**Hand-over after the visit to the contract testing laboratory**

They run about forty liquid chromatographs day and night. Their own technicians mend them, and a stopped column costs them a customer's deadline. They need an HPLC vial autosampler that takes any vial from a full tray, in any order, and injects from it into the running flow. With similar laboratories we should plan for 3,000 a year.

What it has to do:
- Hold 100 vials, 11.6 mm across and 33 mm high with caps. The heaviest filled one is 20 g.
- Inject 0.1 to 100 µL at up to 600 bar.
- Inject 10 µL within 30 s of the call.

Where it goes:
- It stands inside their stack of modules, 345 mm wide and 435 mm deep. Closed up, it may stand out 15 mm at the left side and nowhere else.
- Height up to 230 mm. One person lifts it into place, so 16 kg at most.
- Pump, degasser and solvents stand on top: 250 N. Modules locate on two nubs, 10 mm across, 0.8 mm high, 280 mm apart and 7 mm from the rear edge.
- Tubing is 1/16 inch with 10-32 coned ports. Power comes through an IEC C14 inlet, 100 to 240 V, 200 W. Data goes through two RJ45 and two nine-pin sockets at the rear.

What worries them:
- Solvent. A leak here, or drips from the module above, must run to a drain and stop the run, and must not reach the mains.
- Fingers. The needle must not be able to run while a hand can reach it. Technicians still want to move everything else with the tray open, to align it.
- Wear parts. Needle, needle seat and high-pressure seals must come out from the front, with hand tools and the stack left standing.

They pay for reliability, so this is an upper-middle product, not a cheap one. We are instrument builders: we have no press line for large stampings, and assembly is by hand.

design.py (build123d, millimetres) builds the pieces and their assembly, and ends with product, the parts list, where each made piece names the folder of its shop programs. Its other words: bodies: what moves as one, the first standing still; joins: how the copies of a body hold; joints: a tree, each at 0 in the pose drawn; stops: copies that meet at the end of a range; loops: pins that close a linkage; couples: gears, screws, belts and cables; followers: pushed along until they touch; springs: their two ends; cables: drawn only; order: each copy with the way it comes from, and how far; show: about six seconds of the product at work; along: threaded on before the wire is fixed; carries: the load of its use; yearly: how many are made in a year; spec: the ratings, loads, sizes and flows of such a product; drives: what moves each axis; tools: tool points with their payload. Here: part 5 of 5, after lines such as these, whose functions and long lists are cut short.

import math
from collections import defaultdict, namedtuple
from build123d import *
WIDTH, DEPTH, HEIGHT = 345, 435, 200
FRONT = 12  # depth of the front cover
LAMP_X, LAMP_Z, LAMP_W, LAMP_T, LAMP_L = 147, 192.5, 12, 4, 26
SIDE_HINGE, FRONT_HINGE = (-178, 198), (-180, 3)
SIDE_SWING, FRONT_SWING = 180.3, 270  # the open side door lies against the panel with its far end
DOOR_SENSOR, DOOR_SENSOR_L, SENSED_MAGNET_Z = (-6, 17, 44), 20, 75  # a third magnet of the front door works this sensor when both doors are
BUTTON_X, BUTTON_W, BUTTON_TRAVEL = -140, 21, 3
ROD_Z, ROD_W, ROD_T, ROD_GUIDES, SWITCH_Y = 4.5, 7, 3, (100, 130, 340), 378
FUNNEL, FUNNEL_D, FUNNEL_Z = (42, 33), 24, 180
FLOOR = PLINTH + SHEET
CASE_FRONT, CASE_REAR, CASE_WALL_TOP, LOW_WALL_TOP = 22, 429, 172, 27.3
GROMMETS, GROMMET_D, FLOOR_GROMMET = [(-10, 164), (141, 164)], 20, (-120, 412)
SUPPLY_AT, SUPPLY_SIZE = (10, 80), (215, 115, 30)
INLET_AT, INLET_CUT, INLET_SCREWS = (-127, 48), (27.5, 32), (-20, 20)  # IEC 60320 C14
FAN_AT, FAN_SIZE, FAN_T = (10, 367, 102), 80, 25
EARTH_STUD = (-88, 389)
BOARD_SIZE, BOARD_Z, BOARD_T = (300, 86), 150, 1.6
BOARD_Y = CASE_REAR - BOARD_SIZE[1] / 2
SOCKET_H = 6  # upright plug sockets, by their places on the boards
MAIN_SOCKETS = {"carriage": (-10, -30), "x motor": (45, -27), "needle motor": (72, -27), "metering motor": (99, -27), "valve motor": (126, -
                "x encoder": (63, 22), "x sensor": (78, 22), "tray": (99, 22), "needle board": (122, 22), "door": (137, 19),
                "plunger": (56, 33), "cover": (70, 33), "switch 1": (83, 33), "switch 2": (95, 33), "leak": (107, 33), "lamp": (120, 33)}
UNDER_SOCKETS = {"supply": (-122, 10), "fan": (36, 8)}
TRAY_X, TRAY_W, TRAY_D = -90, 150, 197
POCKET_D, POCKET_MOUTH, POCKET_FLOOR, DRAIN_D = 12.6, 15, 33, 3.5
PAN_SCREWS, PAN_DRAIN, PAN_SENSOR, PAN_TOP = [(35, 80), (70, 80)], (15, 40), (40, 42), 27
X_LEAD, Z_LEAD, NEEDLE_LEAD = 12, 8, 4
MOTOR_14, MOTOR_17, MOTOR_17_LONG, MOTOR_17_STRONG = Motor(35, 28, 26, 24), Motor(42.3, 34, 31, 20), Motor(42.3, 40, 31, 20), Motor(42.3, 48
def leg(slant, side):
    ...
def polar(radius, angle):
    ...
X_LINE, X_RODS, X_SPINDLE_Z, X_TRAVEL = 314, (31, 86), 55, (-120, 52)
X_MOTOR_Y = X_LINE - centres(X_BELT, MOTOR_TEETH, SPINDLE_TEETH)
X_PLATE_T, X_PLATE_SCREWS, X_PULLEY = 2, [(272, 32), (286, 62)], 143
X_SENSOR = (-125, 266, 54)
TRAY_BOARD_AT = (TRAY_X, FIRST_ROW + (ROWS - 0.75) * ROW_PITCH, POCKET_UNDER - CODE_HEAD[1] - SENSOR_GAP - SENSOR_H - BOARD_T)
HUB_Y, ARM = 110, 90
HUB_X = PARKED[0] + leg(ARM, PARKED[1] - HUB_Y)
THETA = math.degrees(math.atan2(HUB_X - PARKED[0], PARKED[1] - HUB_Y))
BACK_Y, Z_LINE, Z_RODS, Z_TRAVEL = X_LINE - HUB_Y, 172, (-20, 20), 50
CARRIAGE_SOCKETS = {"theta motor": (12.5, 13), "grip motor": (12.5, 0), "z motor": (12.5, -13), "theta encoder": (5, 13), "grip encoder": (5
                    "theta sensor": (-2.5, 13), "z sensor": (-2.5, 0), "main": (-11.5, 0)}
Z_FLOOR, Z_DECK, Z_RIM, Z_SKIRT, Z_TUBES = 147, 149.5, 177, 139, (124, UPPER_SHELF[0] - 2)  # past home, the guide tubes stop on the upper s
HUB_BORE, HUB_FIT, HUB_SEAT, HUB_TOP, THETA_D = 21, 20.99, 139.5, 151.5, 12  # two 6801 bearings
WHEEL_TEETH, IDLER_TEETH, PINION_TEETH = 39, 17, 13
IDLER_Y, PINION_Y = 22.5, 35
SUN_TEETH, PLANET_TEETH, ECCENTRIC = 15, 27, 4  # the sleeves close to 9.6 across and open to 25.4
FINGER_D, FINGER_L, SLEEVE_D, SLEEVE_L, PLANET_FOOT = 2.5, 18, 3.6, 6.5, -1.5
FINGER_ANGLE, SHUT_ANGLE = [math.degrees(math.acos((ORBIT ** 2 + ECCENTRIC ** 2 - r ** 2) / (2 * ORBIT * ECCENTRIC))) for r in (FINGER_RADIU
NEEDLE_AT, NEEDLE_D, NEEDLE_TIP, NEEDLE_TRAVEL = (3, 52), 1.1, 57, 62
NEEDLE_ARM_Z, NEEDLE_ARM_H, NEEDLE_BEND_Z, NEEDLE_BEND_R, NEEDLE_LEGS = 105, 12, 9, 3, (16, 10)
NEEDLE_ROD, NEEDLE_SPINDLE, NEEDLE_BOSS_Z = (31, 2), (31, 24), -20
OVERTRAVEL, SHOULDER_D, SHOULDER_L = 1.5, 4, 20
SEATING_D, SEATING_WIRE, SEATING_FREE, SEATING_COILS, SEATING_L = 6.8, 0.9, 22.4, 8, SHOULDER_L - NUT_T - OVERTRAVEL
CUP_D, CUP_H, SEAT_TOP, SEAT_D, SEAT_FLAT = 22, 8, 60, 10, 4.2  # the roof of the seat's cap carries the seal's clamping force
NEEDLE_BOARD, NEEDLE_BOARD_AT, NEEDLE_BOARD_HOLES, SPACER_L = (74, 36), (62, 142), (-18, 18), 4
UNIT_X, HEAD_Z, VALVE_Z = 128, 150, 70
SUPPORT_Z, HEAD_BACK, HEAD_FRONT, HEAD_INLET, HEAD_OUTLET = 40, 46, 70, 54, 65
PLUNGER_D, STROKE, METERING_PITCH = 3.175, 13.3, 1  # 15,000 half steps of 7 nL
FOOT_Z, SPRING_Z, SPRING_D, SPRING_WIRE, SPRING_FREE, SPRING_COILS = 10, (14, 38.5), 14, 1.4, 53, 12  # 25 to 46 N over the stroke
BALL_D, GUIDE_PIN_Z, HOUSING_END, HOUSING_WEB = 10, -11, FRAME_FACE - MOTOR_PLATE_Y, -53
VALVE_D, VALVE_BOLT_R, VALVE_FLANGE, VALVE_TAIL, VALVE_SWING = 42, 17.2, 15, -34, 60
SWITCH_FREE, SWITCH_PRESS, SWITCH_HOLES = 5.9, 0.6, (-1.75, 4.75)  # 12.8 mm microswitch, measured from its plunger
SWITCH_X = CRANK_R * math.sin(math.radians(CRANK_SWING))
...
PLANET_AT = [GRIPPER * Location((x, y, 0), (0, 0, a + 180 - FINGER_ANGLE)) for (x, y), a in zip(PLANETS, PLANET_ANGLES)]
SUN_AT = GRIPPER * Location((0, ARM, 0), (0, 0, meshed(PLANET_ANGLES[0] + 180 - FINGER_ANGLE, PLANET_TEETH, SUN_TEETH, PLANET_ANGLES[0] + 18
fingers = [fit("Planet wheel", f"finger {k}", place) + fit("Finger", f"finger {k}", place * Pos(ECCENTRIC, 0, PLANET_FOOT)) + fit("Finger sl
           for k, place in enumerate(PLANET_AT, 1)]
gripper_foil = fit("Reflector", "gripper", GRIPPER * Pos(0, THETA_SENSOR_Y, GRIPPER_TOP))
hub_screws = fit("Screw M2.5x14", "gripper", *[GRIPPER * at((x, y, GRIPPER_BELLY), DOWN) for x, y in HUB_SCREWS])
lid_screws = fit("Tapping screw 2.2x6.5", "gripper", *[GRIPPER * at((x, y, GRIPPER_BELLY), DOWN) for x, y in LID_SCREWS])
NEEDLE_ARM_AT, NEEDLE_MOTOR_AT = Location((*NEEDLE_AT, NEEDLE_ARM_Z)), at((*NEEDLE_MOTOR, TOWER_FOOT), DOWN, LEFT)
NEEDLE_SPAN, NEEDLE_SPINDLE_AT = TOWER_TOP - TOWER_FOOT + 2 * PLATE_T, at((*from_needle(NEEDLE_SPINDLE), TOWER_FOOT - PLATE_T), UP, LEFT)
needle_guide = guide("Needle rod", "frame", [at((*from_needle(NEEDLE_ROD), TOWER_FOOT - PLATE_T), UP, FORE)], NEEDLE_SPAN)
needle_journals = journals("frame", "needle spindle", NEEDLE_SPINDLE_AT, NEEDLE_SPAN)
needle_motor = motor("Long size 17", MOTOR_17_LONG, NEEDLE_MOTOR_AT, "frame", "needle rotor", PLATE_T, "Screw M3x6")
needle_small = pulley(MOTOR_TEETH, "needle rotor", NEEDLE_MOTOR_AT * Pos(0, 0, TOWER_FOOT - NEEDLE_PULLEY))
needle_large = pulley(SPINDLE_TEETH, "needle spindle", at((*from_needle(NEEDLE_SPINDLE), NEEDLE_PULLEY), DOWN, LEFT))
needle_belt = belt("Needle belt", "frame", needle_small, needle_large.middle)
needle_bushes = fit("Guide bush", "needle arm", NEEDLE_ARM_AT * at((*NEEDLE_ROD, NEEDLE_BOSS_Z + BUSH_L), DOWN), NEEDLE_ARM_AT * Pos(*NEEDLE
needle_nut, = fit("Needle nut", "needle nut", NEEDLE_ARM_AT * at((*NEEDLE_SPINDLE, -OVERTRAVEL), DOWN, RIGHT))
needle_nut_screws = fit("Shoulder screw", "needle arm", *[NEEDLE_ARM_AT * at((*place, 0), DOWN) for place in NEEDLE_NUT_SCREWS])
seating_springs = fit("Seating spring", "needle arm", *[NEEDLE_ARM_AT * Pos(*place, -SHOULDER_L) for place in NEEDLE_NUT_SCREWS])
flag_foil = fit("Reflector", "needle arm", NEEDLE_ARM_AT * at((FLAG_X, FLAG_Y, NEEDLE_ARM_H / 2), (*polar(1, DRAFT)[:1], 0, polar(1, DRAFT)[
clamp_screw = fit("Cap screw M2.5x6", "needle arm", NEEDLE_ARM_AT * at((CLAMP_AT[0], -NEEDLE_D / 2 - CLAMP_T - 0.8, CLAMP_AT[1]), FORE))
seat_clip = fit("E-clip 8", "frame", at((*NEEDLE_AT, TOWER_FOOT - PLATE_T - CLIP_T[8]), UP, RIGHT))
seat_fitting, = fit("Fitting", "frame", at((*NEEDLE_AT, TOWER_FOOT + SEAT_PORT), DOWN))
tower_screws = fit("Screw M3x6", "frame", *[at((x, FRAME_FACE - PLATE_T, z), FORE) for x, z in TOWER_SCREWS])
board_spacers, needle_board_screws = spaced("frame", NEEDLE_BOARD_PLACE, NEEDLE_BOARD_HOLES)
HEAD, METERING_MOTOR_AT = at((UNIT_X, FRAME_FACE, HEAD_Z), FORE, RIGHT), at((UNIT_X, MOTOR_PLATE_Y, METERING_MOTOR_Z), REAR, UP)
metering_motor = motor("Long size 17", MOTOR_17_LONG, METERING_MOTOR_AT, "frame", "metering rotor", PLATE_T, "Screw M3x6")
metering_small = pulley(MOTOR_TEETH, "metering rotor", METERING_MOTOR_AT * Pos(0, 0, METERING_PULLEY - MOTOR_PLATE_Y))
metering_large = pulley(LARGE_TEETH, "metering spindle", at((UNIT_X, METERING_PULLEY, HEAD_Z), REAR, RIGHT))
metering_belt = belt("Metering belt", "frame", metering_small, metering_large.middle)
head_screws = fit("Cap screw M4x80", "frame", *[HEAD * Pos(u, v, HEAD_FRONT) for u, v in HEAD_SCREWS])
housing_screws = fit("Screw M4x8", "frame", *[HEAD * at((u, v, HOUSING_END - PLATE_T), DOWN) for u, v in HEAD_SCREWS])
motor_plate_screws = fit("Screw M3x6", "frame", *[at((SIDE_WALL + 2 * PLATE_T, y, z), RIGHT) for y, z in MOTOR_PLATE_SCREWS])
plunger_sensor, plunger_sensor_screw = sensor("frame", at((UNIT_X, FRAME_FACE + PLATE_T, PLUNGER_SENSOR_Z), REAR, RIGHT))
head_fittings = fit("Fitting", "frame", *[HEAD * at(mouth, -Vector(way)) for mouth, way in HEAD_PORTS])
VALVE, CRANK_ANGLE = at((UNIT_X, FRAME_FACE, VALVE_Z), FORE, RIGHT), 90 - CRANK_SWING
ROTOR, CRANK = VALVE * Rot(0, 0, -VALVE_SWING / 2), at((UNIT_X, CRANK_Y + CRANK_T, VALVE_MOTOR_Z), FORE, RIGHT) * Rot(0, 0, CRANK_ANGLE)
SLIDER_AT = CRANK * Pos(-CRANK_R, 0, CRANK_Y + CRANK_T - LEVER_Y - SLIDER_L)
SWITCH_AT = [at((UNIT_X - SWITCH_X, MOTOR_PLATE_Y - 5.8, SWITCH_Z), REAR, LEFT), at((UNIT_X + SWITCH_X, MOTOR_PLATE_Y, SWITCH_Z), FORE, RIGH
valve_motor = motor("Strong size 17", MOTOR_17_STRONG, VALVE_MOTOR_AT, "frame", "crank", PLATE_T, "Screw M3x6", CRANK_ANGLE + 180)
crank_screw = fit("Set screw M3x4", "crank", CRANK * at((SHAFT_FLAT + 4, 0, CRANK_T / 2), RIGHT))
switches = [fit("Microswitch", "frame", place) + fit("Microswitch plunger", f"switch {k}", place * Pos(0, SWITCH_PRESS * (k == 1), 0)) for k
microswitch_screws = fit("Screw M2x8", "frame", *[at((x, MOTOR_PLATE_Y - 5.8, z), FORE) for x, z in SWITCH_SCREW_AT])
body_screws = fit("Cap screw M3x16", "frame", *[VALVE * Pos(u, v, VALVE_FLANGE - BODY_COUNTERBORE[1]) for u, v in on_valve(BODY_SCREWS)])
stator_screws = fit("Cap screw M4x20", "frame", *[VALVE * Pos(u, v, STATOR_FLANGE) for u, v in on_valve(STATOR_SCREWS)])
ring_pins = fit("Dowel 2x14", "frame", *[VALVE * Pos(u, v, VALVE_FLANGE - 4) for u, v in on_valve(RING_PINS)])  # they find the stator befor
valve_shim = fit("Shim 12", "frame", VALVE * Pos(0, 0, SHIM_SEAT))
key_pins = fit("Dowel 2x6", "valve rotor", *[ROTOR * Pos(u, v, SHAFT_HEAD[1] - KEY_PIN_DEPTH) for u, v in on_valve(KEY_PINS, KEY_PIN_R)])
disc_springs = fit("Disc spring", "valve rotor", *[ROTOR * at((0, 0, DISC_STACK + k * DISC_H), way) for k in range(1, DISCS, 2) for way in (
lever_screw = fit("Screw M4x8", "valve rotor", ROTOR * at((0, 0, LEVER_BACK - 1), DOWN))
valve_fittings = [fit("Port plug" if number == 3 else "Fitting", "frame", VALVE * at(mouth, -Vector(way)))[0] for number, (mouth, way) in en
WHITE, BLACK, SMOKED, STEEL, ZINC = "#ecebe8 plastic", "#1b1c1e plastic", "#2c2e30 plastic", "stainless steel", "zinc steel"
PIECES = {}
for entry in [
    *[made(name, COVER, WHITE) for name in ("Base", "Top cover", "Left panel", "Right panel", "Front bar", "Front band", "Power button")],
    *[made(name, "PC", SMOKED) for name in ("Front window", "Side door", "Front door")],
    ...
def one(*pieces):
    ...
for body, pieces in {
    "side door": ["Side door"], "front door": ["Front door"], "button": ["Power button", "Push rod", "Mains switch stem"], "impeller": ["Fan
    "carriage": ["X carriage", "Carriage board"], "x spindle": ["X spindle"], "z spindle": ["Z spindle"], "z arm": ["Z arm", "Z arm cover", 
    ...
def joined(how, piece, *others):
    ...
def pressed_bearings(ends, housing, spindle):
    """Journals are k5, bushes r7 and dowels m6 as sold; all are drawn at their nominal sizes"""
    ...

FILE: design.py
JOINS = [
    *joined("press", "Case", *floor_nuts, *tab_nuts, *rear_nuts, "Earth stud"), *joined("press", "Bulkhead", *bulkhead_nuts),
    *joined("snap", "Case", floor_grommet, "Left panel", "Right panel"), *joined("snap", "Bulkhead", *bulkhead_grommets),
    *joined("snap", "Left panel", "Top cover"), *joined("snap", "Right panel", "Top cover"), *joined("snap", "Top cover", "Front bar"), *joined("snap", "Base", "Front band"),
    *joined("glue", "Front window", "Front bar", "Front band"), *joined("glue", "Top cover", "Name strip", "Light pipe"), *joined("glue", "Light pipe", "Status lamp"),
    *joined("glue", "Left panel", panel_magnet), *joined("glue", "Front window", window_magnet), *joined("glue", "Side door", *side_magnet), *joined("glue", "Front door", *front_magnets),
    *joined("press", "Vial tray", *code_rivets), *joined("glue", "Gripper lid", *gripper_foil), *joined("glue", "Needle arm", *flag_foil), *joined("glue", "Z arm", *z_foil, "Z arm plate"),
    *joined("glue", "Case", "Cover socket"), *joined("press", "Cover socket", "Cover plug"), *joined("press", "Tray base", "Door sensor"),
    *joined("glue", "Bulkhead", *bulkhead_clip), *joined("glue", "X carriage", *carriage_clip), *joined("glue", grip_motor.case, *arm_clip),
    *joined("glue", "Push rod", "Power button"), *joined("press", "Push rod", "Mains switch stem"),
    *joined("glue", "Side door", *side_pins, *front_pins), *joined("press", "Leak pan", "Leak sensor"), *joined("press", "Lower foam", "Fan frame"),
    *joined("rests", "Tray base", "Vial tray"),
    *joined("rests", "Top plate", "Top cover"),
    *pressed_bearings(x_journals, "Transport frame", "X spindle"), *pressed_bearings(z_journals, "X carriage", "Z spindle"), *pressed_bearings(needle_journals, "Needle tower", "Needle spindle"),
    *joined("press", "X carriage", *x_bushes), *joined("press", "Z arm", *z_bushes, *hub_outer, "Idler pin", "Cluster pin"), *joined("press", "Theta shaft", *hub_inner, *grip_bushes),
    *joined("press", "Theta shaft", "Theta wheel"), *[join for planet, finger, sleeve in fingers for join in joined("press", finger, planet, sleeve)],
    *joined("glue", "Needle arm", *needle_bushes, "Needle guard"),
    *joined("press", "Needle arm", "Clamp insert"),  # the knurled insert is set with heat
    *joined("crimp", "Needle", "Needle union"),  # a nut swages its ferrule on, and is undone to change the needle
    *joined("glue", "Seal support", "Guide ring"), *joined("press", "Metering nut", "Push ball", "Guide pin"),
    *joined("press", "Drive housing", "Bearing 625 outer ring"), *joined("press", "Metering spindle", "Bearing 625 inner ring", "Spindle thrust race"),
    *joined("press", "Valve body", "Valve bush", *ring_pins), *joined("press", "Valve shaft", *key_pins), *joined("press", "Crank pin", "Valve crank"),
]


def joint(name, kind, on, moves, place, span=None, **more):
    plane = Plane(place)
    return {"name": name, "type": kind, "on": on, "moves": moves, "at": list(plane.origin), "axis": [round(v, 6) for v in plane.z_dir], **({"range": list(span)} if span else {}), **more}


def spins(name, on, place):
    return joint(name, "hinge", on, name, place)


GRIP_RANGE, NEEDLE_UP = (SHUT_ANGLE - FINGER_ANGLE, 180 - FINGER_ANGLE), NEEDLE_TRAVEL + OVERTRAVEL
# X and theta each have their whole range, but not in all pairs: the controller keeps the arm inside the bay
JOINTS = [
    joint("x", "slide", "frame", "carriage", at((HUB_X, X_LINE, X_SPINDLE_Z), RIGHT), [x - HUB_X for x in X_TRAVEL], after={"theta": -THETA}),
    joint("z", "slide", "carriage", "z arm", CARRIAGE * Pos(0, Z_LINE, Z_FLOOR), (-Z_TRAVEL, 0)),
    joint("theta", "hinge", "z arm", "gripper", HUB * Pos(0, 0, Z_FLOOR), (-THETA, 330 - THETA)),
    joint("grip", "hinge", "gripper", "finger 1", PLANET_AT[0] * Rot(180, 0, 0), GRIP_RANGE),
    joint("needle", "slide", "frame", "needle nut", NEEDLE_ARM_AT * Pos(*NEEDLE_SPINDLE), (0, NEEDLE_UP)),
    joint("needle arm", "slide", "frame", "needle arm", NEEDLE_ARM_AT * Pos(*NEEDLE_ROD), (0, NEEDLE_TRAVEL)),
    joint("metering", "slide", "frame", "metering nut", HEAD * at((0, 0, GUIDE_PIN_Z), DOWN), (0, STROKE)),
    joint("valve", "hinge", "frame", "valve rotor", VALVE, (0, VALVE_SWING)),
    spins("x spindle", "frame", at((X_PULLEY, X_LINE, X_SPINDLE_Z), RIGHT)), spins("x rotor", "frame", X_MOTOR_AT),
    spins("z spindle", "carriage", Z_SPINDLE_AT * Rot(180, 0, 0)), spins("z rotor", "carriage", Z_MOTOR_AT),
    spins("idler", "z arm", CARRIAGE * Pos(0, IDLER_Y, HUB_TOP)), spins("cluster", "z arm", CLUSTER_AT), spins("theta rotor", "z arm", THETA_MOTOR_AT),
    spins("sun", "gripper", SUN_AT), spins("finger 2", "gripper", PLANET_AT[1]), spins("finger 3", "gripper", PLANET_AT[2]),
    spins("grip shaft", "gripper", HUB * Pos(0, 0, Z_FLOOR)), spins("grip rotor", "z arm", GRIP_MOTOR_AT),
    spins("needle spindle", "frame", NEEDLE_SPINDLE_AT * Rot(180, 0, 0)), spins("needle rotor", "frame", NEEDLE_MOTOR_AT),
    spins("metering spindle", "frame", HEAD * at((0, 0, HOUSING_END), DOWN)), spins("metering rotor", "frame", METERING_MOTOR_AT),
    joint("plunger", "slide", "frame", "plunger", HEAD * at((0, 0, SUPPORT_Z), DOWN), (0, STROKE)),
    spins("crank", "frame", CRANK),
    *[joint(f"switch {k}", "slide", "frame", f"switch {k}", place * at((0, -5, 2.9), REAR), span) for k, place, span in zip((1, 2), SWITCH_AT, ((-SWITCH_PRESS, 0.1), (0, SWITCH_PRESS + 0.1)))],
    spins("impeller", "frame", at(FAN_AT, FORE)),
    # Each door is kept shut by a pair of magnets.
    joint("side door", "hinge", "frame", "side door", at((*SIDE_HINGE, 100), DOWN), (0, SIDE_SWING)),
    joint("front door", "hinge", "side door", "front door", at((*FRONT_HINGE, 100)), (0, FRONT_SWING)),
    joint("power", "slide", "frame", "button", at((BUTTON_X, FRONT, ROD_Z), REAR), (0, BUTTON_TRAVEL), holds_by=one("Mains switch", "Mains switch stem")),
]


def geared(follows, drive, ratio, *between, **more):
    return {"follows": follows, "drive": drive, "ratio": ratio, "between": list(between), **more}


def belted(follows, drive, wheel, other, band):
    return {"follows": follows, "drive": drive, "between": [wheel, other], "belt": band}


COUPLES = [
    geared("x spindle", "x", -360 / X_LEAD, "X spindle-1", x_nut, unit=True), belted("x rotor", "x spindle", x_small.wheel, x_large.wheel, x_belt),
    geared("z spindle", "z", 360 / Z_LEAD, "Z spindle-1", z_nut, unit=True), belted("z rotor", "z spindle", z_small.wheel, z_large.wheel, z_belt),
    geared("idler", "theta", -WHEEL_TEETH / IDLER_TEETH, *one("Theta idler", "Theta wheel")), geared("cluster", "idler", -IDLER_TEETH / PINION_TEETH, *one("Cluster wheel", "Theta idler")),
    belted("theta rotor", "cluster", theta_small.wheel, "Cluster wheel-1", theta_belt),
    geared("sun", "grip", PLANET_TEETH / SUN_TEETH, "Sun wheel-1", "Planet wheel-1"), *[geared(f"finger {k}", "sun", -SUN_TEETH / PLANET_TEETH, f"Planet wheel-{k}", "Sun wheel-1") for k in (2, 3)],
    belted("grip shaft", "sun", *one("Arm pulley", "Sun wheel", "Arm belt")), belted("grip rotor", "grip shaft", grip_small.wheel, grip_large.wheel, grip_belt),
    geared("needle spindle", "needle", 360 / NEEDLE_LEAD, "Needle spindle-1", needle_nut, unit=True), belted("needle rotor", "needle spindle", needle_small.wheel, needle_large.wheel, needle_belt),
    geared("metering spindle", "metering", -360 / METERING_PITCH, *one("Metering spindle", "Metering nut")), belted("metering rotor", "metering spindle", metering_small.wheel, metering_large.wheel, metering_belt),
]


def drive(name, unit, rated, peak, speed, **more):
    return {"joint": name, "by": [unit.case, unit.shaft], "rated": rated, "peak": peak, "speed": speed, **more}


# Ratings: a quarter to two thirds of each motor's holding torque, through its belt and its screw or gears, less their friction.
# The drivers' shunts cap theta at 0.51 A, which its plastic teeth bear in a stall, and the grip at 0.47 A, which a vial bears; the grip homes at 0.1 A.
# The grip's wheels are steel, so one mesh alone carries the peak torque, with about 160 MPa in the sun's teeth.
# The seated needle's 60 N turn its screw back with 5 N mm, and the motor's detent holds 15.
# The valve needs 0.8 N m (PEEK on lapped steel, friction 0.25, and the isolation seal); its motor gives 0.45 at speed, through 2.6 to 1 at the least.
DRIVES = [drive("x", x_motor, 30, 70, 100), drive("z", z_motor, 45, 100, 50), drive("theta", theta_motor, 0.3, 0.5, 90), drive("grip", grip_motor, 0.15, 0.3, 240, **{"with": "theta"}),
          drive("needle", needle_motor, 90, 150, 30), drive("metering", metering_motor, 550, 900, 2), drive("valve", valve_motor, 1, 1.4, 240)]


# Order of assembly
def put(names, way=UP, travel=40, **more):
    names = [names] if isinstance(names, str) else names
    return [{"put": [n if n[0] == "@" or "-" in n[-3:] else f"{n}-1" for n in names], **({"from": list(way), "travel": travel} if way else {}), **more}]


def first(names):
    return put(names, None)


def driven(names, travel=25):
    """Screws, pins, bushes and nuts go in along their own axes."""
    ways = defaultdict(list)
    for name in [names] if isinstance(names, str) else names:
        ways[tuple(along(name))].append(name)
    return [step for way, some in ways.items() for step in put(some, way, travel)]


def clipped(names):
    return [step for name in names for step in put(name, [-v for v in along(name, "x")], 9)]


def group(name, *lists):
    return [{"group": name, "steps": [step for some in lists for step in some]}]


def mounted(unit, travel=30):
    return put(unit.unit, [-v for v in along(unit.case)], travel) + driven(unit.screws)


def keyed(wheel):
    return driven(wheel.wheel) + driven(wheel.screw, 10)


def laid(band):
    """An endless belt is slipped over its pulleys with the motor slid in along its slots, and tightened as the motor's screws are; the arm belt drops on, as its pulleys have no upper flange."""
    return put(band, None, in_place="wound")


def borne(ends):
    return [step for end in ends for out in [[-v for v in along(end.outer)]] for step in put([end.outer, end.inner], out, 30) + put(end.shims, out, 8) * bool(end.shims) + clipped([end.clip])]


def guided(guide, way, travel):
    return put(guide.rods, way, travel) + driven(guide.shims, 8) + clipped(guide.clips)


def sensing(name, screw):
    return driven(name, 10) + driven(screw, 12)


def motor_with_pulley(name, unit, wheel):
    return group(name, first(unit.unit), keyed(wheel)) + put(f"@{name}", DOWN, 40) + driven(unit.screws, 35)


def across(place, way):
    return [round(v, 6) for v in Plane(place).from_local_coords(Vector(way)) - Plane(place).origin]


GRIPPER_STEPS = group("gripper", first("Gripper arm"), *[group(planet, first(planet), put(finger, DOWN, 10), put(sleeve, DOWN, 10)) + put(f"@{planet}") for planet, finger, sleeve in fingers],
                      put("Sun wheel"), put("Arm pulley"), laid("Arm belt"), put("Gripper lid"), driven(lid_screws), driven(gripper_foil, 5))
# The theta shaft is pressed into the lower bearing against a sleeve on its inner ring; the upper one follows, under a ram that bears on both its rings.
Z_ARM_STEPS = group("z arm", first("Z arm"), driven(z_bushes), put(["Idler pin", "Cluster pin"], UP, 45), put([hub_outer[0], hub_inner[0]], UP, 45),
                    group("theta shaft", first("Theta shaft"), driven(grip_bushes, 12)), put("@theta shaft", DOWN), put("Bearing spacer", UP, 45), put([hub_outer[1], hub_inner[1]], UP, 45),
                    put("Theta wheel"), put("Circlip"), put("Theta idler"), put("Cluster wheel"), put("Theta spring"),
                    motor_with_pulley("theta motor", theta_motor, theta_small), motor_with_pulley("grip motor", grip_motor, grip_small), laid(theta_belt),
                    group("grip shaft", first("Grip shaft"), keyed(grip_large)), put("@grip shaft", UP, 60), laid(grip_belt), put("Z arm cover", UP, 20), driven(z_cover_screws),
                    driven(arm_clip, 10), driven(z_foil, 5), put("Z arm plate", LEFT, 10), driven(z_nut), driven(z_nut_screws), sensing(theta_sensor, theta_sensor_screw), GRIPPER_STEPS, put("@gripper", DOWN, 20), driven(hub_screws))
CARRIAGE_STEPS = group("carriage", first("X carriage"), driven(carriage_clip, 10), driven(x_bushes), driven(x_nut), driven(x_nut_screws), sensing(z_sensor, z_sensor_screw), put(z_motor.unit, UP, 30), driven(z_washers, 8), driven(z_motor.screws),
                       put(carriage_spacers, FORE, 10), put("Carriage board", FORE, 10), driven(carriage_board_screws),
                       Z_ARM_STEPS, put("@z arm", FORE, 60), guided(z_guide, UP, 125), put("Z spindle", UP, 140), borne(z_journals), keyed(z_large), keyed(z_small), laid(z_belt))
TRANSPORT_STEPS = group("transport", first("Transport frame"), sensing(x_sensor, x_sensor_screw), put("Tray board"), driven(tray_board_screws), CARRIAGE_STEPS, put("@carriage", UP, 80),
                        guided(x_guide, LEFT, 310), put("X spindle", RIGHT, 320), borne(x_journals), keyed(x_large),
                        group("x motor", first("X motor plate"), mounted(x_motor), keyed(x_small)), put("@x motor", RIGHT, 60), driven(x_plate_screws), laid(x_belt))
NEEDLE_STEPS = group("needle station", first("Needle tower"), put("Seat adapter", UP, 15), group("seat", first("Needle seat"), put("Needle seal", UP, 8), put("Seat cap", UP, 10), driven(seat_fitting, 14)), put("@seat", UP, 32), clipped(seat_clip), mounted(needle_motor), keyed(needle_small),
                     group("needle arm", first("Needle arm"), driven(needle_bushes, 15), driven(needle_nut), put(seating_springs, DOWN, 20), driven(needle_nut_screws, 35), driven(flag_foil, 5),
                           put("Clamp insert", FORE, 10), put("Needle guard", DOWN, 12),
                           put("Needle", FORE, 15), put("Needle clamp", FORE, 10), put("Clamp washer", FORE, 10), driven(clamp_screw), put("Needle union", FORE, 10)),
                     put("@needle arm", None, path=[[0, 0, 10], [-100, 0, 0]]), guided(needle_guide, UP, 145), put("Needle spindle", UP, 160), borne(needle_journals), keyed(needle_large), laid(needle_belt))
VALVE_STEPS = (group("valve body", first("Valve body"), put("Valve bush", REAR, 15), put(ring_pins, FORE, 10)) + put("@valve body", FORE) + driven(body_screws)
               + put(valve_shim, FORE, 25) + put(["Valve thrust washer", "Valve thrust race"], FORE, 25) + [step for spring in disc_springs for step in put(spring, FORE, 20)]
               + group("valve shaft", first("Valve shaft"), put(key_pins, FORE, 10)) + put("@valve shaft", FORE, 60) + put("Isolation seal", FORE, 15) + put("Rotor seal", FORE, 10) + put("Stator ring", FORE, 15)
               + put("Stator", FORE, 15) + driven(stator_screws) + put("Valve lever", REAR, 10) + put("Lever washer", REAR, 10) + driven(lever_screw))
METERING_STEPS = (group("metering drive", first("Drive housing"), put("Spindle thrust washer", FORE, 60), group("spindle", first("Metering spindle"), put("Spindle thrust race", REAR, 35)), put("@spindle", FORE, 85),
                        put(["Bearing 625 outer ring", "Bearing 625 inner ring"], REAR, 30), put("Metering nut", FORE, 40), put("Push ball", FORE, 15), put("Guide pin", UP, 20))
                  + put("@metering drive", REAR, 30) + put("Spring housing", FORE, 20) + put("Plunger", FORE, 40) + put("Plunger spring", FORE, 60)
                  + group("support", first("Seal support"), put("Guide ring", FORE, 10)) + put("@support", FORE, 35)
                  + group("head", first("Head body"), put("Metering seal", REAR, 10)) + put("@head", FORE, 30) + driven(head_screws, 85))
MOTOR_PLATE_STEPS = group("motor plate", first("Motor plate"), mounted(valve_motor), mounted(metering_motor), keyed(metering_small), *[put(pair, FORE, 20) for pair in switches], driven(microswitch_screws),
                          group("crank", first("Valve crank"), put("Crank pin", FORE, 25), put("Valve slider", FORE, 10)), put("@crank", FORE, 20), driven(crank_screw, 10))
SAMPLING_STEPS = group("sampling unit", first("Sampling frame"), sensing(plunger_sensor, plunger_sensor_screw), VALVE_STEPS, METERING_STEPS, MOTOR_PLATE_STEPS, put("@motor plate", REAR, 90),
                       driven(housing_screws), driven(motor_plate_screws), keyed(metering_large), laid(metering_belt), NEEDLE_STEPS, put("@needle station", FORE, 60), driven(tower_screws, 70),
                       group("needle board", first("Needle board"), put(board_spacers, RIGHT, 8)), put("@needle board", FORE, 60), driven(needle_board_screws, 11), driven(valve_fittings, 14), driven(head_fittings, 14))

ORDER = (first("Base") + group("button", first("Push rod"), put("Power button", FORE, 20)) + put("@button", UP, 20) + put(["Mains switch", "Mains switch stem"], None, path=[[0, 5, 0], [0, 0, 20]]) + driven(switch_screws)
         + group("case", first("Case"), driven(floor_nuts + tab_nuts + rear_nuts, 5), put(floor_grommet, UP, 10), put("Earth stud", DOWN, 15)) + put("@case") + driven(base_screws)
         + group("bulkhead", first("Bulkhead"), driven(bulkhead_nuts, 5), put(bulkhead_grommets, FORE, 10), driven(bulkhead_clip, 10)) + put("@bulkhead", UP, 180) + driven(bulkhead_screws)
         + group("left panel", first("Left panel"), put(panel_magnet, UP, 10)) + put("@left panel", LEFT) + driven(panel_screws[-1]) + put("Right panel", RIGHT) + driven(panel_screws[1])
         + TRANSPORT_STEPS + put("@transport", None, path=[[0, 0, 2.8], [0, -340, 0]]) + driven(frame_screws)
         + group("leak pan", first("Leak pan"), put("Leak sensor", UP, 15)) + put("@leak pan") + driven(pan_screws)
         + put("Tray base", None, path=[[0, 0, 14], [0, -210, 0]]) + driven(tray_base_screws) + put("Door sensor", UP, 25) + SAMPLING_STEPS + put("@sampling unit", UP, 180) + driven(sampling_screws)
         + put("Cover socket", FORE, 40) + put("Earth terminal") + put("Earth washer") + put("Earth nut") + put("Mains inlet", REAR) + driven(inlet_screws) + put("Power supply", None, path=[[0, -5, 0], [0, 0, 170]]) + driven(supply_screws) + put("Lower foam", UP, 180)
         + put(["Fan frame", "Fan impeller"], UP, 130) + group("main board", first("Main board"), put(board_blocks, DOWN, 10), driven(board_screws))
         + put("@main board", None, path=[[0, 0, 2], [0, -8, 0], [0, 0, 50]]) + driven(block_screws) + put("Upper foam") + put("Top plate") + driven(plate_screws + rear_screws)
         + group("top cover", first("Top cover"), put("Light pipe", FORE, 30), put("Status lamp", REAR, 10), sensing(cover_sensor, cover_sensor_screw), put("Leak funnel", DOWN), driven(funnel_screws))
         + put("@top cover") + put("Cover plug", FORE, 30) + group("front cover", first("Front window"), put(window_magnet, FORE, 15), put("Front bar", FORE, 20), put("Front band", FORE, 20)) + put("@front cover", FORE, 30) + put("Name strip", FORE, 15)
         + group("doors", first("Side door"), put(side_magnet, DOWN, 10), group("front door", first("Front door"), put(front_magnets, LEFT, 10)), put("@front door", LEFT, 20), driven(front_pins, 10)) + put("@doors", LEFT, 20) + driven(side_pins, 10)
         + put("Vial", DOWN, 20) + group("tray", first("Vial tray"), driven(code_rivets, 5)) + put("@tray", None, path=[[0, 0, 1.5], [0, -210, 0]]))

# Cables and capillaries
def mouth(place, point, way):
    """Where a lead leaves a part, and the way that it heads."""
    return (*(place * Pos(*point)).position, across(place, way))


def place_of(name):
    piece, _, number = name.rpartition("-")
    return PLACES[piece][int(number) - 1]


def motor_plug(unit, size):
    return mouth(place_of(unit.case), (0, -size.side / 2 - 2.5, 4.75 - size.length), FORE)


def encoder_plug(unit):
    return mouth(place_of(unit.unit[2]), (0, -15.5, -5), FORE)


def sensor_lead(name, way=FORE):
    return mouth(place_of(name), Vector(way) * 4 + Vector(0, 0, 2), way)


def fitting_end(name):
    return mouth(place_of(name), (0, 0, 5.5), UP)


def into(end):
    return (*end[:3], [-v for v in end[3]])


def cable(d, finish, *route):
    """A route lists bodies, each followed by the points that are fast to it: (x, y, z) or (x, y, z, heading)."""
    body, points = "frame", []
    for entry in route:
        if isinstance(entry, str):
            body = entry
        else:
            points.append((body, Vector(entry[:3]), entry[3:]))
    through = []
    for k, (body, here, heading) in enumerate(points):
        way = Vector(heading[0]) if heading else (here - points[k - 1][1]).normalized() + (points[k + 1][1] - here).normalized()
        through.append([body, [round(v, 2) for v in here], [round(v, 3) for v in way.normalized()]])
    return {"d": d, "finish": finish, "through": through}


def twin(d, finish, *route, apart=RIGHT):
    """Two wires, or two pairs, side by side."""
    one_ = cable(d, finish, *route)
    return [{**one_, "through": [[body, [round(v + side * u * d / 2, 2) for v, u in zip(place, apart)], way] for body, place, way in one_["through"]]} for side in (-1, 1)]


def on_carriage(*points):
    return [(x + HUB_X, y + HUB_Y, *rest) for x, y, *rest in points]


def carriage_plug(name):
    return into(mouth(CARRIAGE_BOARD_PLACE, (*CARRIAGE_SOCKETS[name], BOARD_T + SOCKET_H), UP))


def main_plug(name):
    x, y = MAIN_SOCKETS[name]
    return x, BOARD_Y + y, BOARD_Z + BOARD_T + SOCKET_H, UP


def under_plug(name):
    x, y = UNDER_SOCKETS[name]
    return x, BOARD_Y + y, BOARD_Z - SOCKET_H, UP


def from_main(name, u, v):
    """From a socket of the main board through its place (u, v) in the right grommet."""
    (x, y, z, _), (gx, gz), u, v = main_plug(name), GROMMETS[1], u * GROMMET_D / 25, v * GROMMET_D / 25
    rise = Vector(gx + u - x, 352 - y, 0).normalized() * 9
    return [main_plug(name), (x + rise.X, y + rise.Y, z + 9, tuple(rise)), (gx + u, 336, gz + v, FORE), (gx + u, 322, gz + v, FORE)]


def over_sampler(x, z):
    return [(x, 215, z, FORE), (x, 100, z, FORE)]


def under_carriage(y):
    return [(134, y + 8, 135), (130, y - 3, 95, DOWN), (130, y - 3, 42, DOWN), (116, y, 21, LEFT)]


def supply_terminal(k):
    return SUPPLY_AT[0] - SUPPLY_SIZE[0] / 2 + 2, CASE_REAR - 15, SUPPLY_AT[1] - 9.5 * k, RIGHT


def inlet_tab(u, v):
    return INLET_AT[0] + u, CASE_REAR - 30, INLET_AT[1] + v, FORE


def to_switch(u, slot):
    """Down through the floor to a tab of the mains switch."""
    x, y = FLOOR_GROMMET[0] + slot[0], FLOOR_GROMMET[1] + slot[1]
    return [(x, y, 19, DOWN), (x, y, 12, DOWN), (x - 4, y + 8, 5), (BUTTON_X + u + 7, SWITCH_Y + 45, 6, LEFT), (BUTTON_X + u, SWITCH_Y + 31, 7.5, FORE)]


def reverse(points):
    return [into(p) if len(p) > 3 else p for p in points[::-1]]


def trunk(side):
    """From the main board, in a rolling loop behind the carriage, to the carriage board; side 1 is the outer cable of the two."""
    (x, y, top), (end, back, foot), (gx, _) = LOOP_START, LOOP_END, GROMMETS[0]
    off, out = side * (TRUNK_D / 2 + 0.1), TRUNK_D / 2 + 1.3
    return cable(TRUNK_D, GREY, main_plug("carriage"), (gx + 5, 342, top + 4 + off, FORE), (gx + 2, y + 0.6, top + off, (-0.6, -0.8, 0)), (x, y - out, top + off, LEFT), (-96 - off, 323.5, (top + foot) / 2, DOWN), "carriage",
                 *on_carriage((end, back + out, foot - off, RIGHT), (72, back + out, foot - off, RIGHT), (87, 195, 113 - off, (0, -1, 0.4)), (70, 176, 127 - off, LEFT)), carriage_plug("main"))


def cover_lead(way, u):
    """At the rear of the cover socket, or at the front of its plug."""
    return mouth(COVER_SOCKET_AT, (u, 16 if way == REAR else -6, 4), way)


def arm_lead(name, d, k, *start):
    """From the Z arm, in a loop that takes up its travel, to the carriage board."""
    x, (clip_x, y, z) = 44 + 2.5 * k, ARM_CLIP_AT
    held = on_carriage(*[(clip_x + 3.2 + 2.6 * (k % 2), y + v, z + 2.2 * (k // 2 - 1), FORE) for v in (5, -5)])
    return cable(d, GREY, "z arm", *start, *held, "carriage", *on_carriage((x, 100, 145, UP), (x, 150, 163, REAR)), carriage_plug(name))


GREY, BROWN, BLUE, EARTH, TUBE = "grey plastic", "#7a4a22 plastic", "#2456b4 plastic", "#8fbf26 plastic", "clear"
LIVE, NEUTRAL, GROUND, MINUS, PLUS = 4, 3, 2, -1, -3  # terminals of the supply
EARTH_BARREL = (EARTH_STUD[0] - 17, EARTH_STUD[1], FLOOR + 2.2, RIGHT)
LOOP = [(64 + u, 20 + a / 180, 122 + v) for a in range(-90, 631, 45) for u, v in [polar(32, a)]]
# Rails: 100 to 240 V goes from the fused inlet through both poles of the switch to the supply; earth goes to the stud and to the supply.
# 24 V 8.8 A feeds the main board: seven TMC2226 drivers (2 A each: X and Z 1.3 A, theta 0.51 A, grip 0.47 A, needle and metering 1.5 A, valve 2 A, all chopped from about 3 A) and the fan (0.1 A).
# The board makes 5 V 1 A (encoders, home, cover and door sensors, the leak sensor's heating) and 3.3 V 0.4 A (processor, CAN, RS-232, tray and needle sensors, switches, lamp) from it.
# Two chain cables of 12 x 0.14 mm2, 5 across and made for bends of 20, carry the Z, theta and grip motors, and their encoders and two home sensors, to the carriage board.
# Every other motor and sensor has a lead to the main board; the lamp and the cover sensor have theirs by way of the cover plug. Leads get their plug housings after passing the grommets.
# There is no stop button and no brake. The cover sensor disables all drivers through a gate; a second gate disables the needle's driver unless the door sensor sees both doors shut,
# whatever the processor does, and so does a broken lead. A leak, or a door opened during a run, makes the processor halt the other axes, which keep their current.
# Without current the motors' detents hold Z, theta and the needle.
# The leak sensor is heated 30 K above the air with 60 mW, and compared with a dry thermistor on the main board.
# X, Z and theta home on reflective sensors, which see the bright carriage and two foil dots; the grip homes on its stops, which its encoder finds.
CABLES = [
    cable(1.8, BROWN, inlet_tab(7, 3), (-120, 388, 40, DOWN), (-118, 398, 27), *to_switch(4.5, (2, -2))),
    cable(1.8, BLUE, inlet_tab(-7, 3), (-134, 388, 40, DOWN), (-127, 398, 27), *to_switch(-4.5, (-2, -2))),
    cable(1.8, BROWN, *reverse(to_switch(1.5, (2, 2))), (-108, 414, 30), supply_terminal(LIVE)),
    cable(1.8, BLUE, *reverse(to_switch(-1.5, (-2, 2))), (-111, 417, 28), (-108, 415, 42), supply_terminal(NEUTRAL)),
    cable(2.2, EARTH, inlet_tab(0, 7), (-127, 384, 42, DOWN), (-122, 386, 24), EARTH_BARREL),
    cable(2.2, EARTH, into(EARTH_BARREL), (-113, 389, 27, UP), (-108, 398, 50), supply_terminal(GROUND)),
    cable(2.2, "#c0281e plastic", into(supply_terminal(PLUS)), (-116, 404, 122), under_plug("supply")),
    cable(2.2, "black plastic", into(supply_terminal(MINUS)), (-121, 404, 114), under_plug("supply")),
    *twin(1.4, "black plastic", (FAN_AT[0] + 22, FAN_AT[1], FAN_AT[2], REAR), (34, 388, 116), under_plug("fan")),
    trunk(1), trunk(-1),
    cable(3, GREY, "carriage", motor_plug(z_motor, MOTOR_17), *on_carriage((85, 172, 112, UP), (76, 174, 148)), carriage_plug("z motor")),
    cable(2, GREY, "carriage", encoder_plug(z_motor), *on_carriage((77, 174, 120, UP), (71, 178, 142)), carriage_plug("z encoder")),
    cable(1.5, GREY, "carriage", sensor_lead(z_sensor), *on_carriage((10, 198, 135, RIGHT), (24, 195, 135), (38, 183, 137), (48, 183, 140)), carriage_plug("z sensor")),
    arm_lead("theta motor", 2, 0, motor_plug(theta_motor, MOTOR_14), *on_carriage((-11, 153.5, 125, RIGHT), (20, 147, 130, RIGHT), (33, 147, 131, RIGHT))),
    arm_lead("grip motor", 2, 1, motor_plug(grip_motor, MOTOR_14), *on_carriage((47, 134, 123, REAR), (44.5, 143, 127, (-0.5, 0, 1)))),
    arm_lead("theta encoder", 1.6, 2, encoder_plug(theta_motor), *on_carriage((10, 145, 116, RIGHT), (34, 146, 121, (1, 0, 0.5)))),
    arm_lead("grip encoder", 1.6, 3, encoder_plug(grip_motor), *on_carriage((46, 141, 120))),
    arm_lead("theta sensor", 1.5, 4, sensor_lead(theta_sensor), *on_carriage((14, 90, 142), (29, 103, 137), (47, 114, 137), (49, 135, 137, REAR), (44, 142, 136, LEFT))),
    cable(3, GREY, *from_main("x motor", -1.5, -4.5), (136, 262, 140), (118, X_MOTOR_Y, 104), into(motor_plug(x_motor, MOTOR_17))),
    cable(2, GREY, *from_main("x encoder", -4.5, -1.5), (133, 258, 143), (108, X_MOTOR_Y - 2, 100), into(encoder_plug(x_motor))),
    cable(1.5, GREY, *from_main("x sensor", 1.5, -4.5), *under_carriage(265), (-95, 265, 21, LEFT), (-118, 273, 22, LEFT), (*X_SENSOR[:2], 38, UP), (*X_SENSOR, UP)),
    cable(2, GREY, *from_main("tray", -1.5, -1.5), *under_carriage(262), (TRAY_X + 10, 262, 21, LEFT), (TRAY_X, 252, 22, FORE), (TRAY_X, TRAY_BOARD_AT[1] + 9, TRAY_BOARD_AT[2] - 1.5, FORE)),
    *twin(1.8, GREY, *from_main("valve motor", 4.5, -4.5), (144, 250, 150), (132, 208, 105), into(motor_plug(valve_motor, MOTOR_17_STRONG))),
    *twin(1.8, GREY, *from_main("metering motor", -4.5, 1.5), (132, 215, 172), (102, 165, 176), (94, 135, 160), (92, 125, 118, DOWN), into(motor_plug(metering_motor, MOTOR_17_LONG))),
    *twin(1.2, GREY, *from_main("switch 1", -3, 4.5), (130, 212, 175), (101, 162, 179), (97, 152, 160, DOWN), (97, 154, 90, DOWN), (UNIT_X - SWITCH_X - 1.5, 157, SWITCH_Z + 5, DOWN)),
    *twin(1.2, GREY, *from_main("switch 2", 4.5, -1.5), (148, 215, 173), (153, 163, 175), (154, 153, 160, DOWN), (154, 155, 80, DOWN), (UNIT_X + SWITCH_X + 1.5, 157, SWITCH_Z + 5, DOWN)),
    cable(1.5, GREY, *from_main("plunger", -1.5, 1.5), (139, 215, 175, FORE), (122, 135, 180), (115, 112, 175), into(sensor_lead(plunger_sensor, LEFT))),
    *twin(1.8, GREY, *from_main("needle motor", 1.5, -1.5), *over_sampler(143.5, 173), (124, 84, 174), (104, 60, 160), (103, 34, 105), (84, 28, 85, LEFT), into(motor_plug(needle_motor, MOTOR_17_LONG))),
    cable(1.6, GREY, *from_main("needle board", 0, 4.5), *over_sampler(143, 177), (130, 92, 177, LEFT), (97, 92, 176, LEFT), (89, 91, 165, DOWN), (88, 80, NEEDLE_BOARD_AT[1], FORE)),
    *twin(1.2, GREY, *from_main("leak", 4.5, 1.5), *over_sampler(149, 173), (154, 84, 155), (154, 50, 60), (130, 36, 33, LEFT), (52, 38, 37, LEFT), (*PAN_SENSOR, FLOOR + 12.2, DOWN)),
    cable(1.5, GREY, *from_main("door", -4.5, -4.5), *over_sampler(152, 173), (156.5, 84, 152, DOWN), (156, 62, 60, (-0.2, -0.4, -1)), (132, 30, 36, LEFT), (60, 25, 31, LEFT), (2, 18, 32, LEFT), (*DOOR_SENSOR, UP)),
    *twin(1.2, GREY, *from_main("lamp", 3, 4.5), *over_sampler(147.5, 177), (154, 76, 160, DOWN), into(cover_lead(REAR, 3))),
    *twin(1.2, GREY, cover_lead(FORE, 3), (155, 20, 135, UP), (153, 44, 170), (150, 56, 184, UP), (LAMP_X, FRONT + LAMP_L + 5, LAMP_Z, FORE)),
    cable(1.5, GREY, *from_main("cover", 1.5, 1.5), *over_sampler(145.3, 179), (151, 79, 160, DOWN), into(cover_lead(REAR, -3))),
    cable(1.5, GREY, cover_lead(FORE, -3), (152, 18, 133, UP), (146, 22, 172), (120, 40, 187, LEFT), (90, 38, 189.5, LEFT), (80, 28, 189.5, FORE), into(sensor_lead(cover_sensor, LEFT))),
    # The sample loop of 100 microlitres, the capillaries from valve to head and from seat to valve, and the waste tubes.
    # The capillaries end in sleeves of 1/16 inch; those of ports 1 and 6 come with the pump and the column, and are left off
    cable(0.8, STEEL, "needle arm", (*from_needle((NEEDLE_LEGS[0], -NEEDLE_LEGS[1] - 8)), NEEDLE_ARM_Z + NEEDLE_BEND_Z, FORE), "frame", *LOOP, (98, 25, 120), (108, 27, 168), (120, 32, 179), into(fitting_end(head_fittings[1]))),
    cable(0.8, STEEL, fitting_end(head_fittings[0]), (138, 44, 108), (148, 46, 90), into(fitting_end(valve_fittings[1]))),
    cable(0.8, STEEL, fitting_end(seat_fitting), (11, 46, 31), (60, 32, 40), (101, 34, 43), into(fitting_end(valve_fittings[4]))),
    cable(1.6, TUBE, fitting_end(valve_fittings[3]), (106, 46, 76), (102, 44, 55), (90, 31, 32, LEFT), (24, 29, 30, LEFT), (*PAN_DRAIN, FLOOR + 2.5, DOWN)),
    cable(8, TUBE, (*FUNNEL, FUNNEL_Z - 18.5, DOWN), (FUNNEL[0], 32, 90, DOWN), (30, 34.3, 21, DOWN)),
    cable(5, TUBE, (*PAN_DRAIN, 8.5, (0, -1, -0.5)), (11, 14, 2.6), (-12, 7, 2.6), (-34, 13, 2.6), (-46, 22, 2.6, (-1, 1, 0))),
]
NEEDLE_Z, SEATED_Z, APPROACH, WAITING = -16, SEAT_TOP - POCKET_FLOOR - Z_TRAVEL, 13, 30  # the gripper passes under the raised needle with the vial over the others' caps, and stands it on the seat
NEEDLE_X = NEEDLE_AT[0] - leg(ARM, HUB_Y - NEEDLE_AT[1]) - HUB_X

NEEDLE_THETA = 180 + math.degrees(math.acos((HUB_Y - NEEDLE_AT[1]) / ARM)) - THETA

product = {
    "name": "HPLC vial autosampler",
    "yearly": 3000,
    "pieces": PIECES,
    "bodies": {"frame": one("Base") + BODIES.pop("frame"), **BODIES},
    "joins": JOINS,
    "joints": JOINTS,
    "couples": COUPLES,
    "drives": DRIVES,
    "loops": [{"between": ["valve rotor", "crank"], "type": "slot", "at": list(SLIDER_AT.position), "axis": list(FORE), "along": across(ROTOR, FORE)}],
    "followers": [{"joint": "plunger", "between": one("Plunger", "Push ball"), "toward": 1}, {"joint": "needle arm", "between": ["Needle arm-1", needle_nut], "toward": -1},
                  *[{"joint": f"switch {k}", "between": [f"Microswitch plunger-{k}", "Crank pin-1"], "toward": -1} for k in (1, 2)]],
    "springs": [{"copy": "Plunger spring-1", "from": ["plunger", list((HEAD * Pos(0, 0, SPRING_Z[0])).position)], "to": ["frame", list((HEAD * Pos(0, 0, SPRING_Z[1])).position)]},
                *[{"copy": spring, "from": ["needle arm", list(place_of(spring).position)], "to": ["needle nut", list((place_of(spring) * Pos(0, 0, SEATING_L)).position)]} for spring in seating_springs],
                {"copy": "Theta spring-1", "from": ["gripper", list(CARRIAGE.position + COIL_FOOT)], "to": ["z arm", list(CARRIAGE.position + COIL_END)]}],
    "stops": [{"joint": "side door", "at": angle, "between": one("Side door", "Left panel")} for angle in (0, SIDE_SWING)] + [{"joint": "power", "at": z, "between": one("Push rod", "Base")} for z in (0, BUTTON_TRAVEL)]
             + [{"joint": "grip", "at": GRIP_RANGE[1], "between": [planet, "Gripper lid-1"]} for planet, *_ in fingers]  # the home position; closing ends on the vial, at the driver's current limit
             + [{"joint": "front door", "at": FRONT_SWING, "between": one("Front door", "Front window")}, {"joint": "needle arm", "at": 0, "between": one("Needle", "Needle seal")}],
    "tools": [{"on": "Gripper arm-1", "at": list((GRIPPER * Pos(0, ARM, PLANET_FOOT - FINGER_L)).position), "payload_kg": 0.02}],
    "cables": CABLES,
    "order": ORDER,
    "show": [{"move": {"z": -Z_TRAVEL}, "seconds": 0.5}, {"move": {"grip": 90}, "seconds": 0.3}, {"move": {"grip": 0}, "seconds": 0.3},
             {"move": {"z": 0}, "seconds": 0.5}, {"move": {"x": NEEDLE_X}, "seconds": 0.4}, {"move": {"theta": NEEDLE_THETA - WAITING}, "seconds": 0.7}, {"move": {"front door": FRONT_SWING}, "seconds": 0.5},
             {"move": {"valve": VALVE_SWING, "needle": NEEDLE_UP}, "seconds": 0.4}, {"move": {"theta": NEEDLE_THETA - APPROACH}, "seconds": 0.1},
             {"move": {"z": NEEDLE_Z}, "seconds": 0.2}, {"move": {"theta": NEEDLE_THETA}, "seconds": 0.1}, {"move": {"z": SEATED_Z}, "seconds": 0.1},
             {"move": {"needle": OVERTRAVEL + 7}, "seconds": 0.3}, {"move": {"metering": STROKE}, "seconds": 0.4}, {"move": {"needle": NEEDLE_UP}, "seconds": 0.3},
             {"move": {"z": NEEDLE_Z}, "seconds": 0.1}, {"move": {"theta": NEEDLE_THETA - APPROACH}, "seconds": 0.1}, {"move": {"z": 0}, "seconds": 0.2},
             {"move": {"theta": NEEDLE_THETA - WAITING}, "seconds": 0.1}, {"move": {"needle": 0}, "seconds": 0.3}, {"move": {"valve": 0, "front door": 0}, "seconds": 0.5},
             {"move": {"theta": 0}, "seconds": 0.6}, {"move": {"x": 0}, "seconds": 0.4}],
    "carries": [{"on": one("Top cover"), "newtons": 250}],  # pump, degasser and solvents stand on it
    "spec": {"size": [WIDTH + 10, DEPTH, HEIGHT], "grams": 14200, "volts": 230, "watts": 200,  # 10 of the width is the doors, with the front one folded back
             "loads": [{"in": "Head body-1", "bar": 600}, {"in": "Stator-1", "bar": 600}, {"on": "Needle seal-1", "newtons": 60, "way": list(DOWN), "at": [*NEEDLE_AT, NEEDLE_TIP]}]},
}
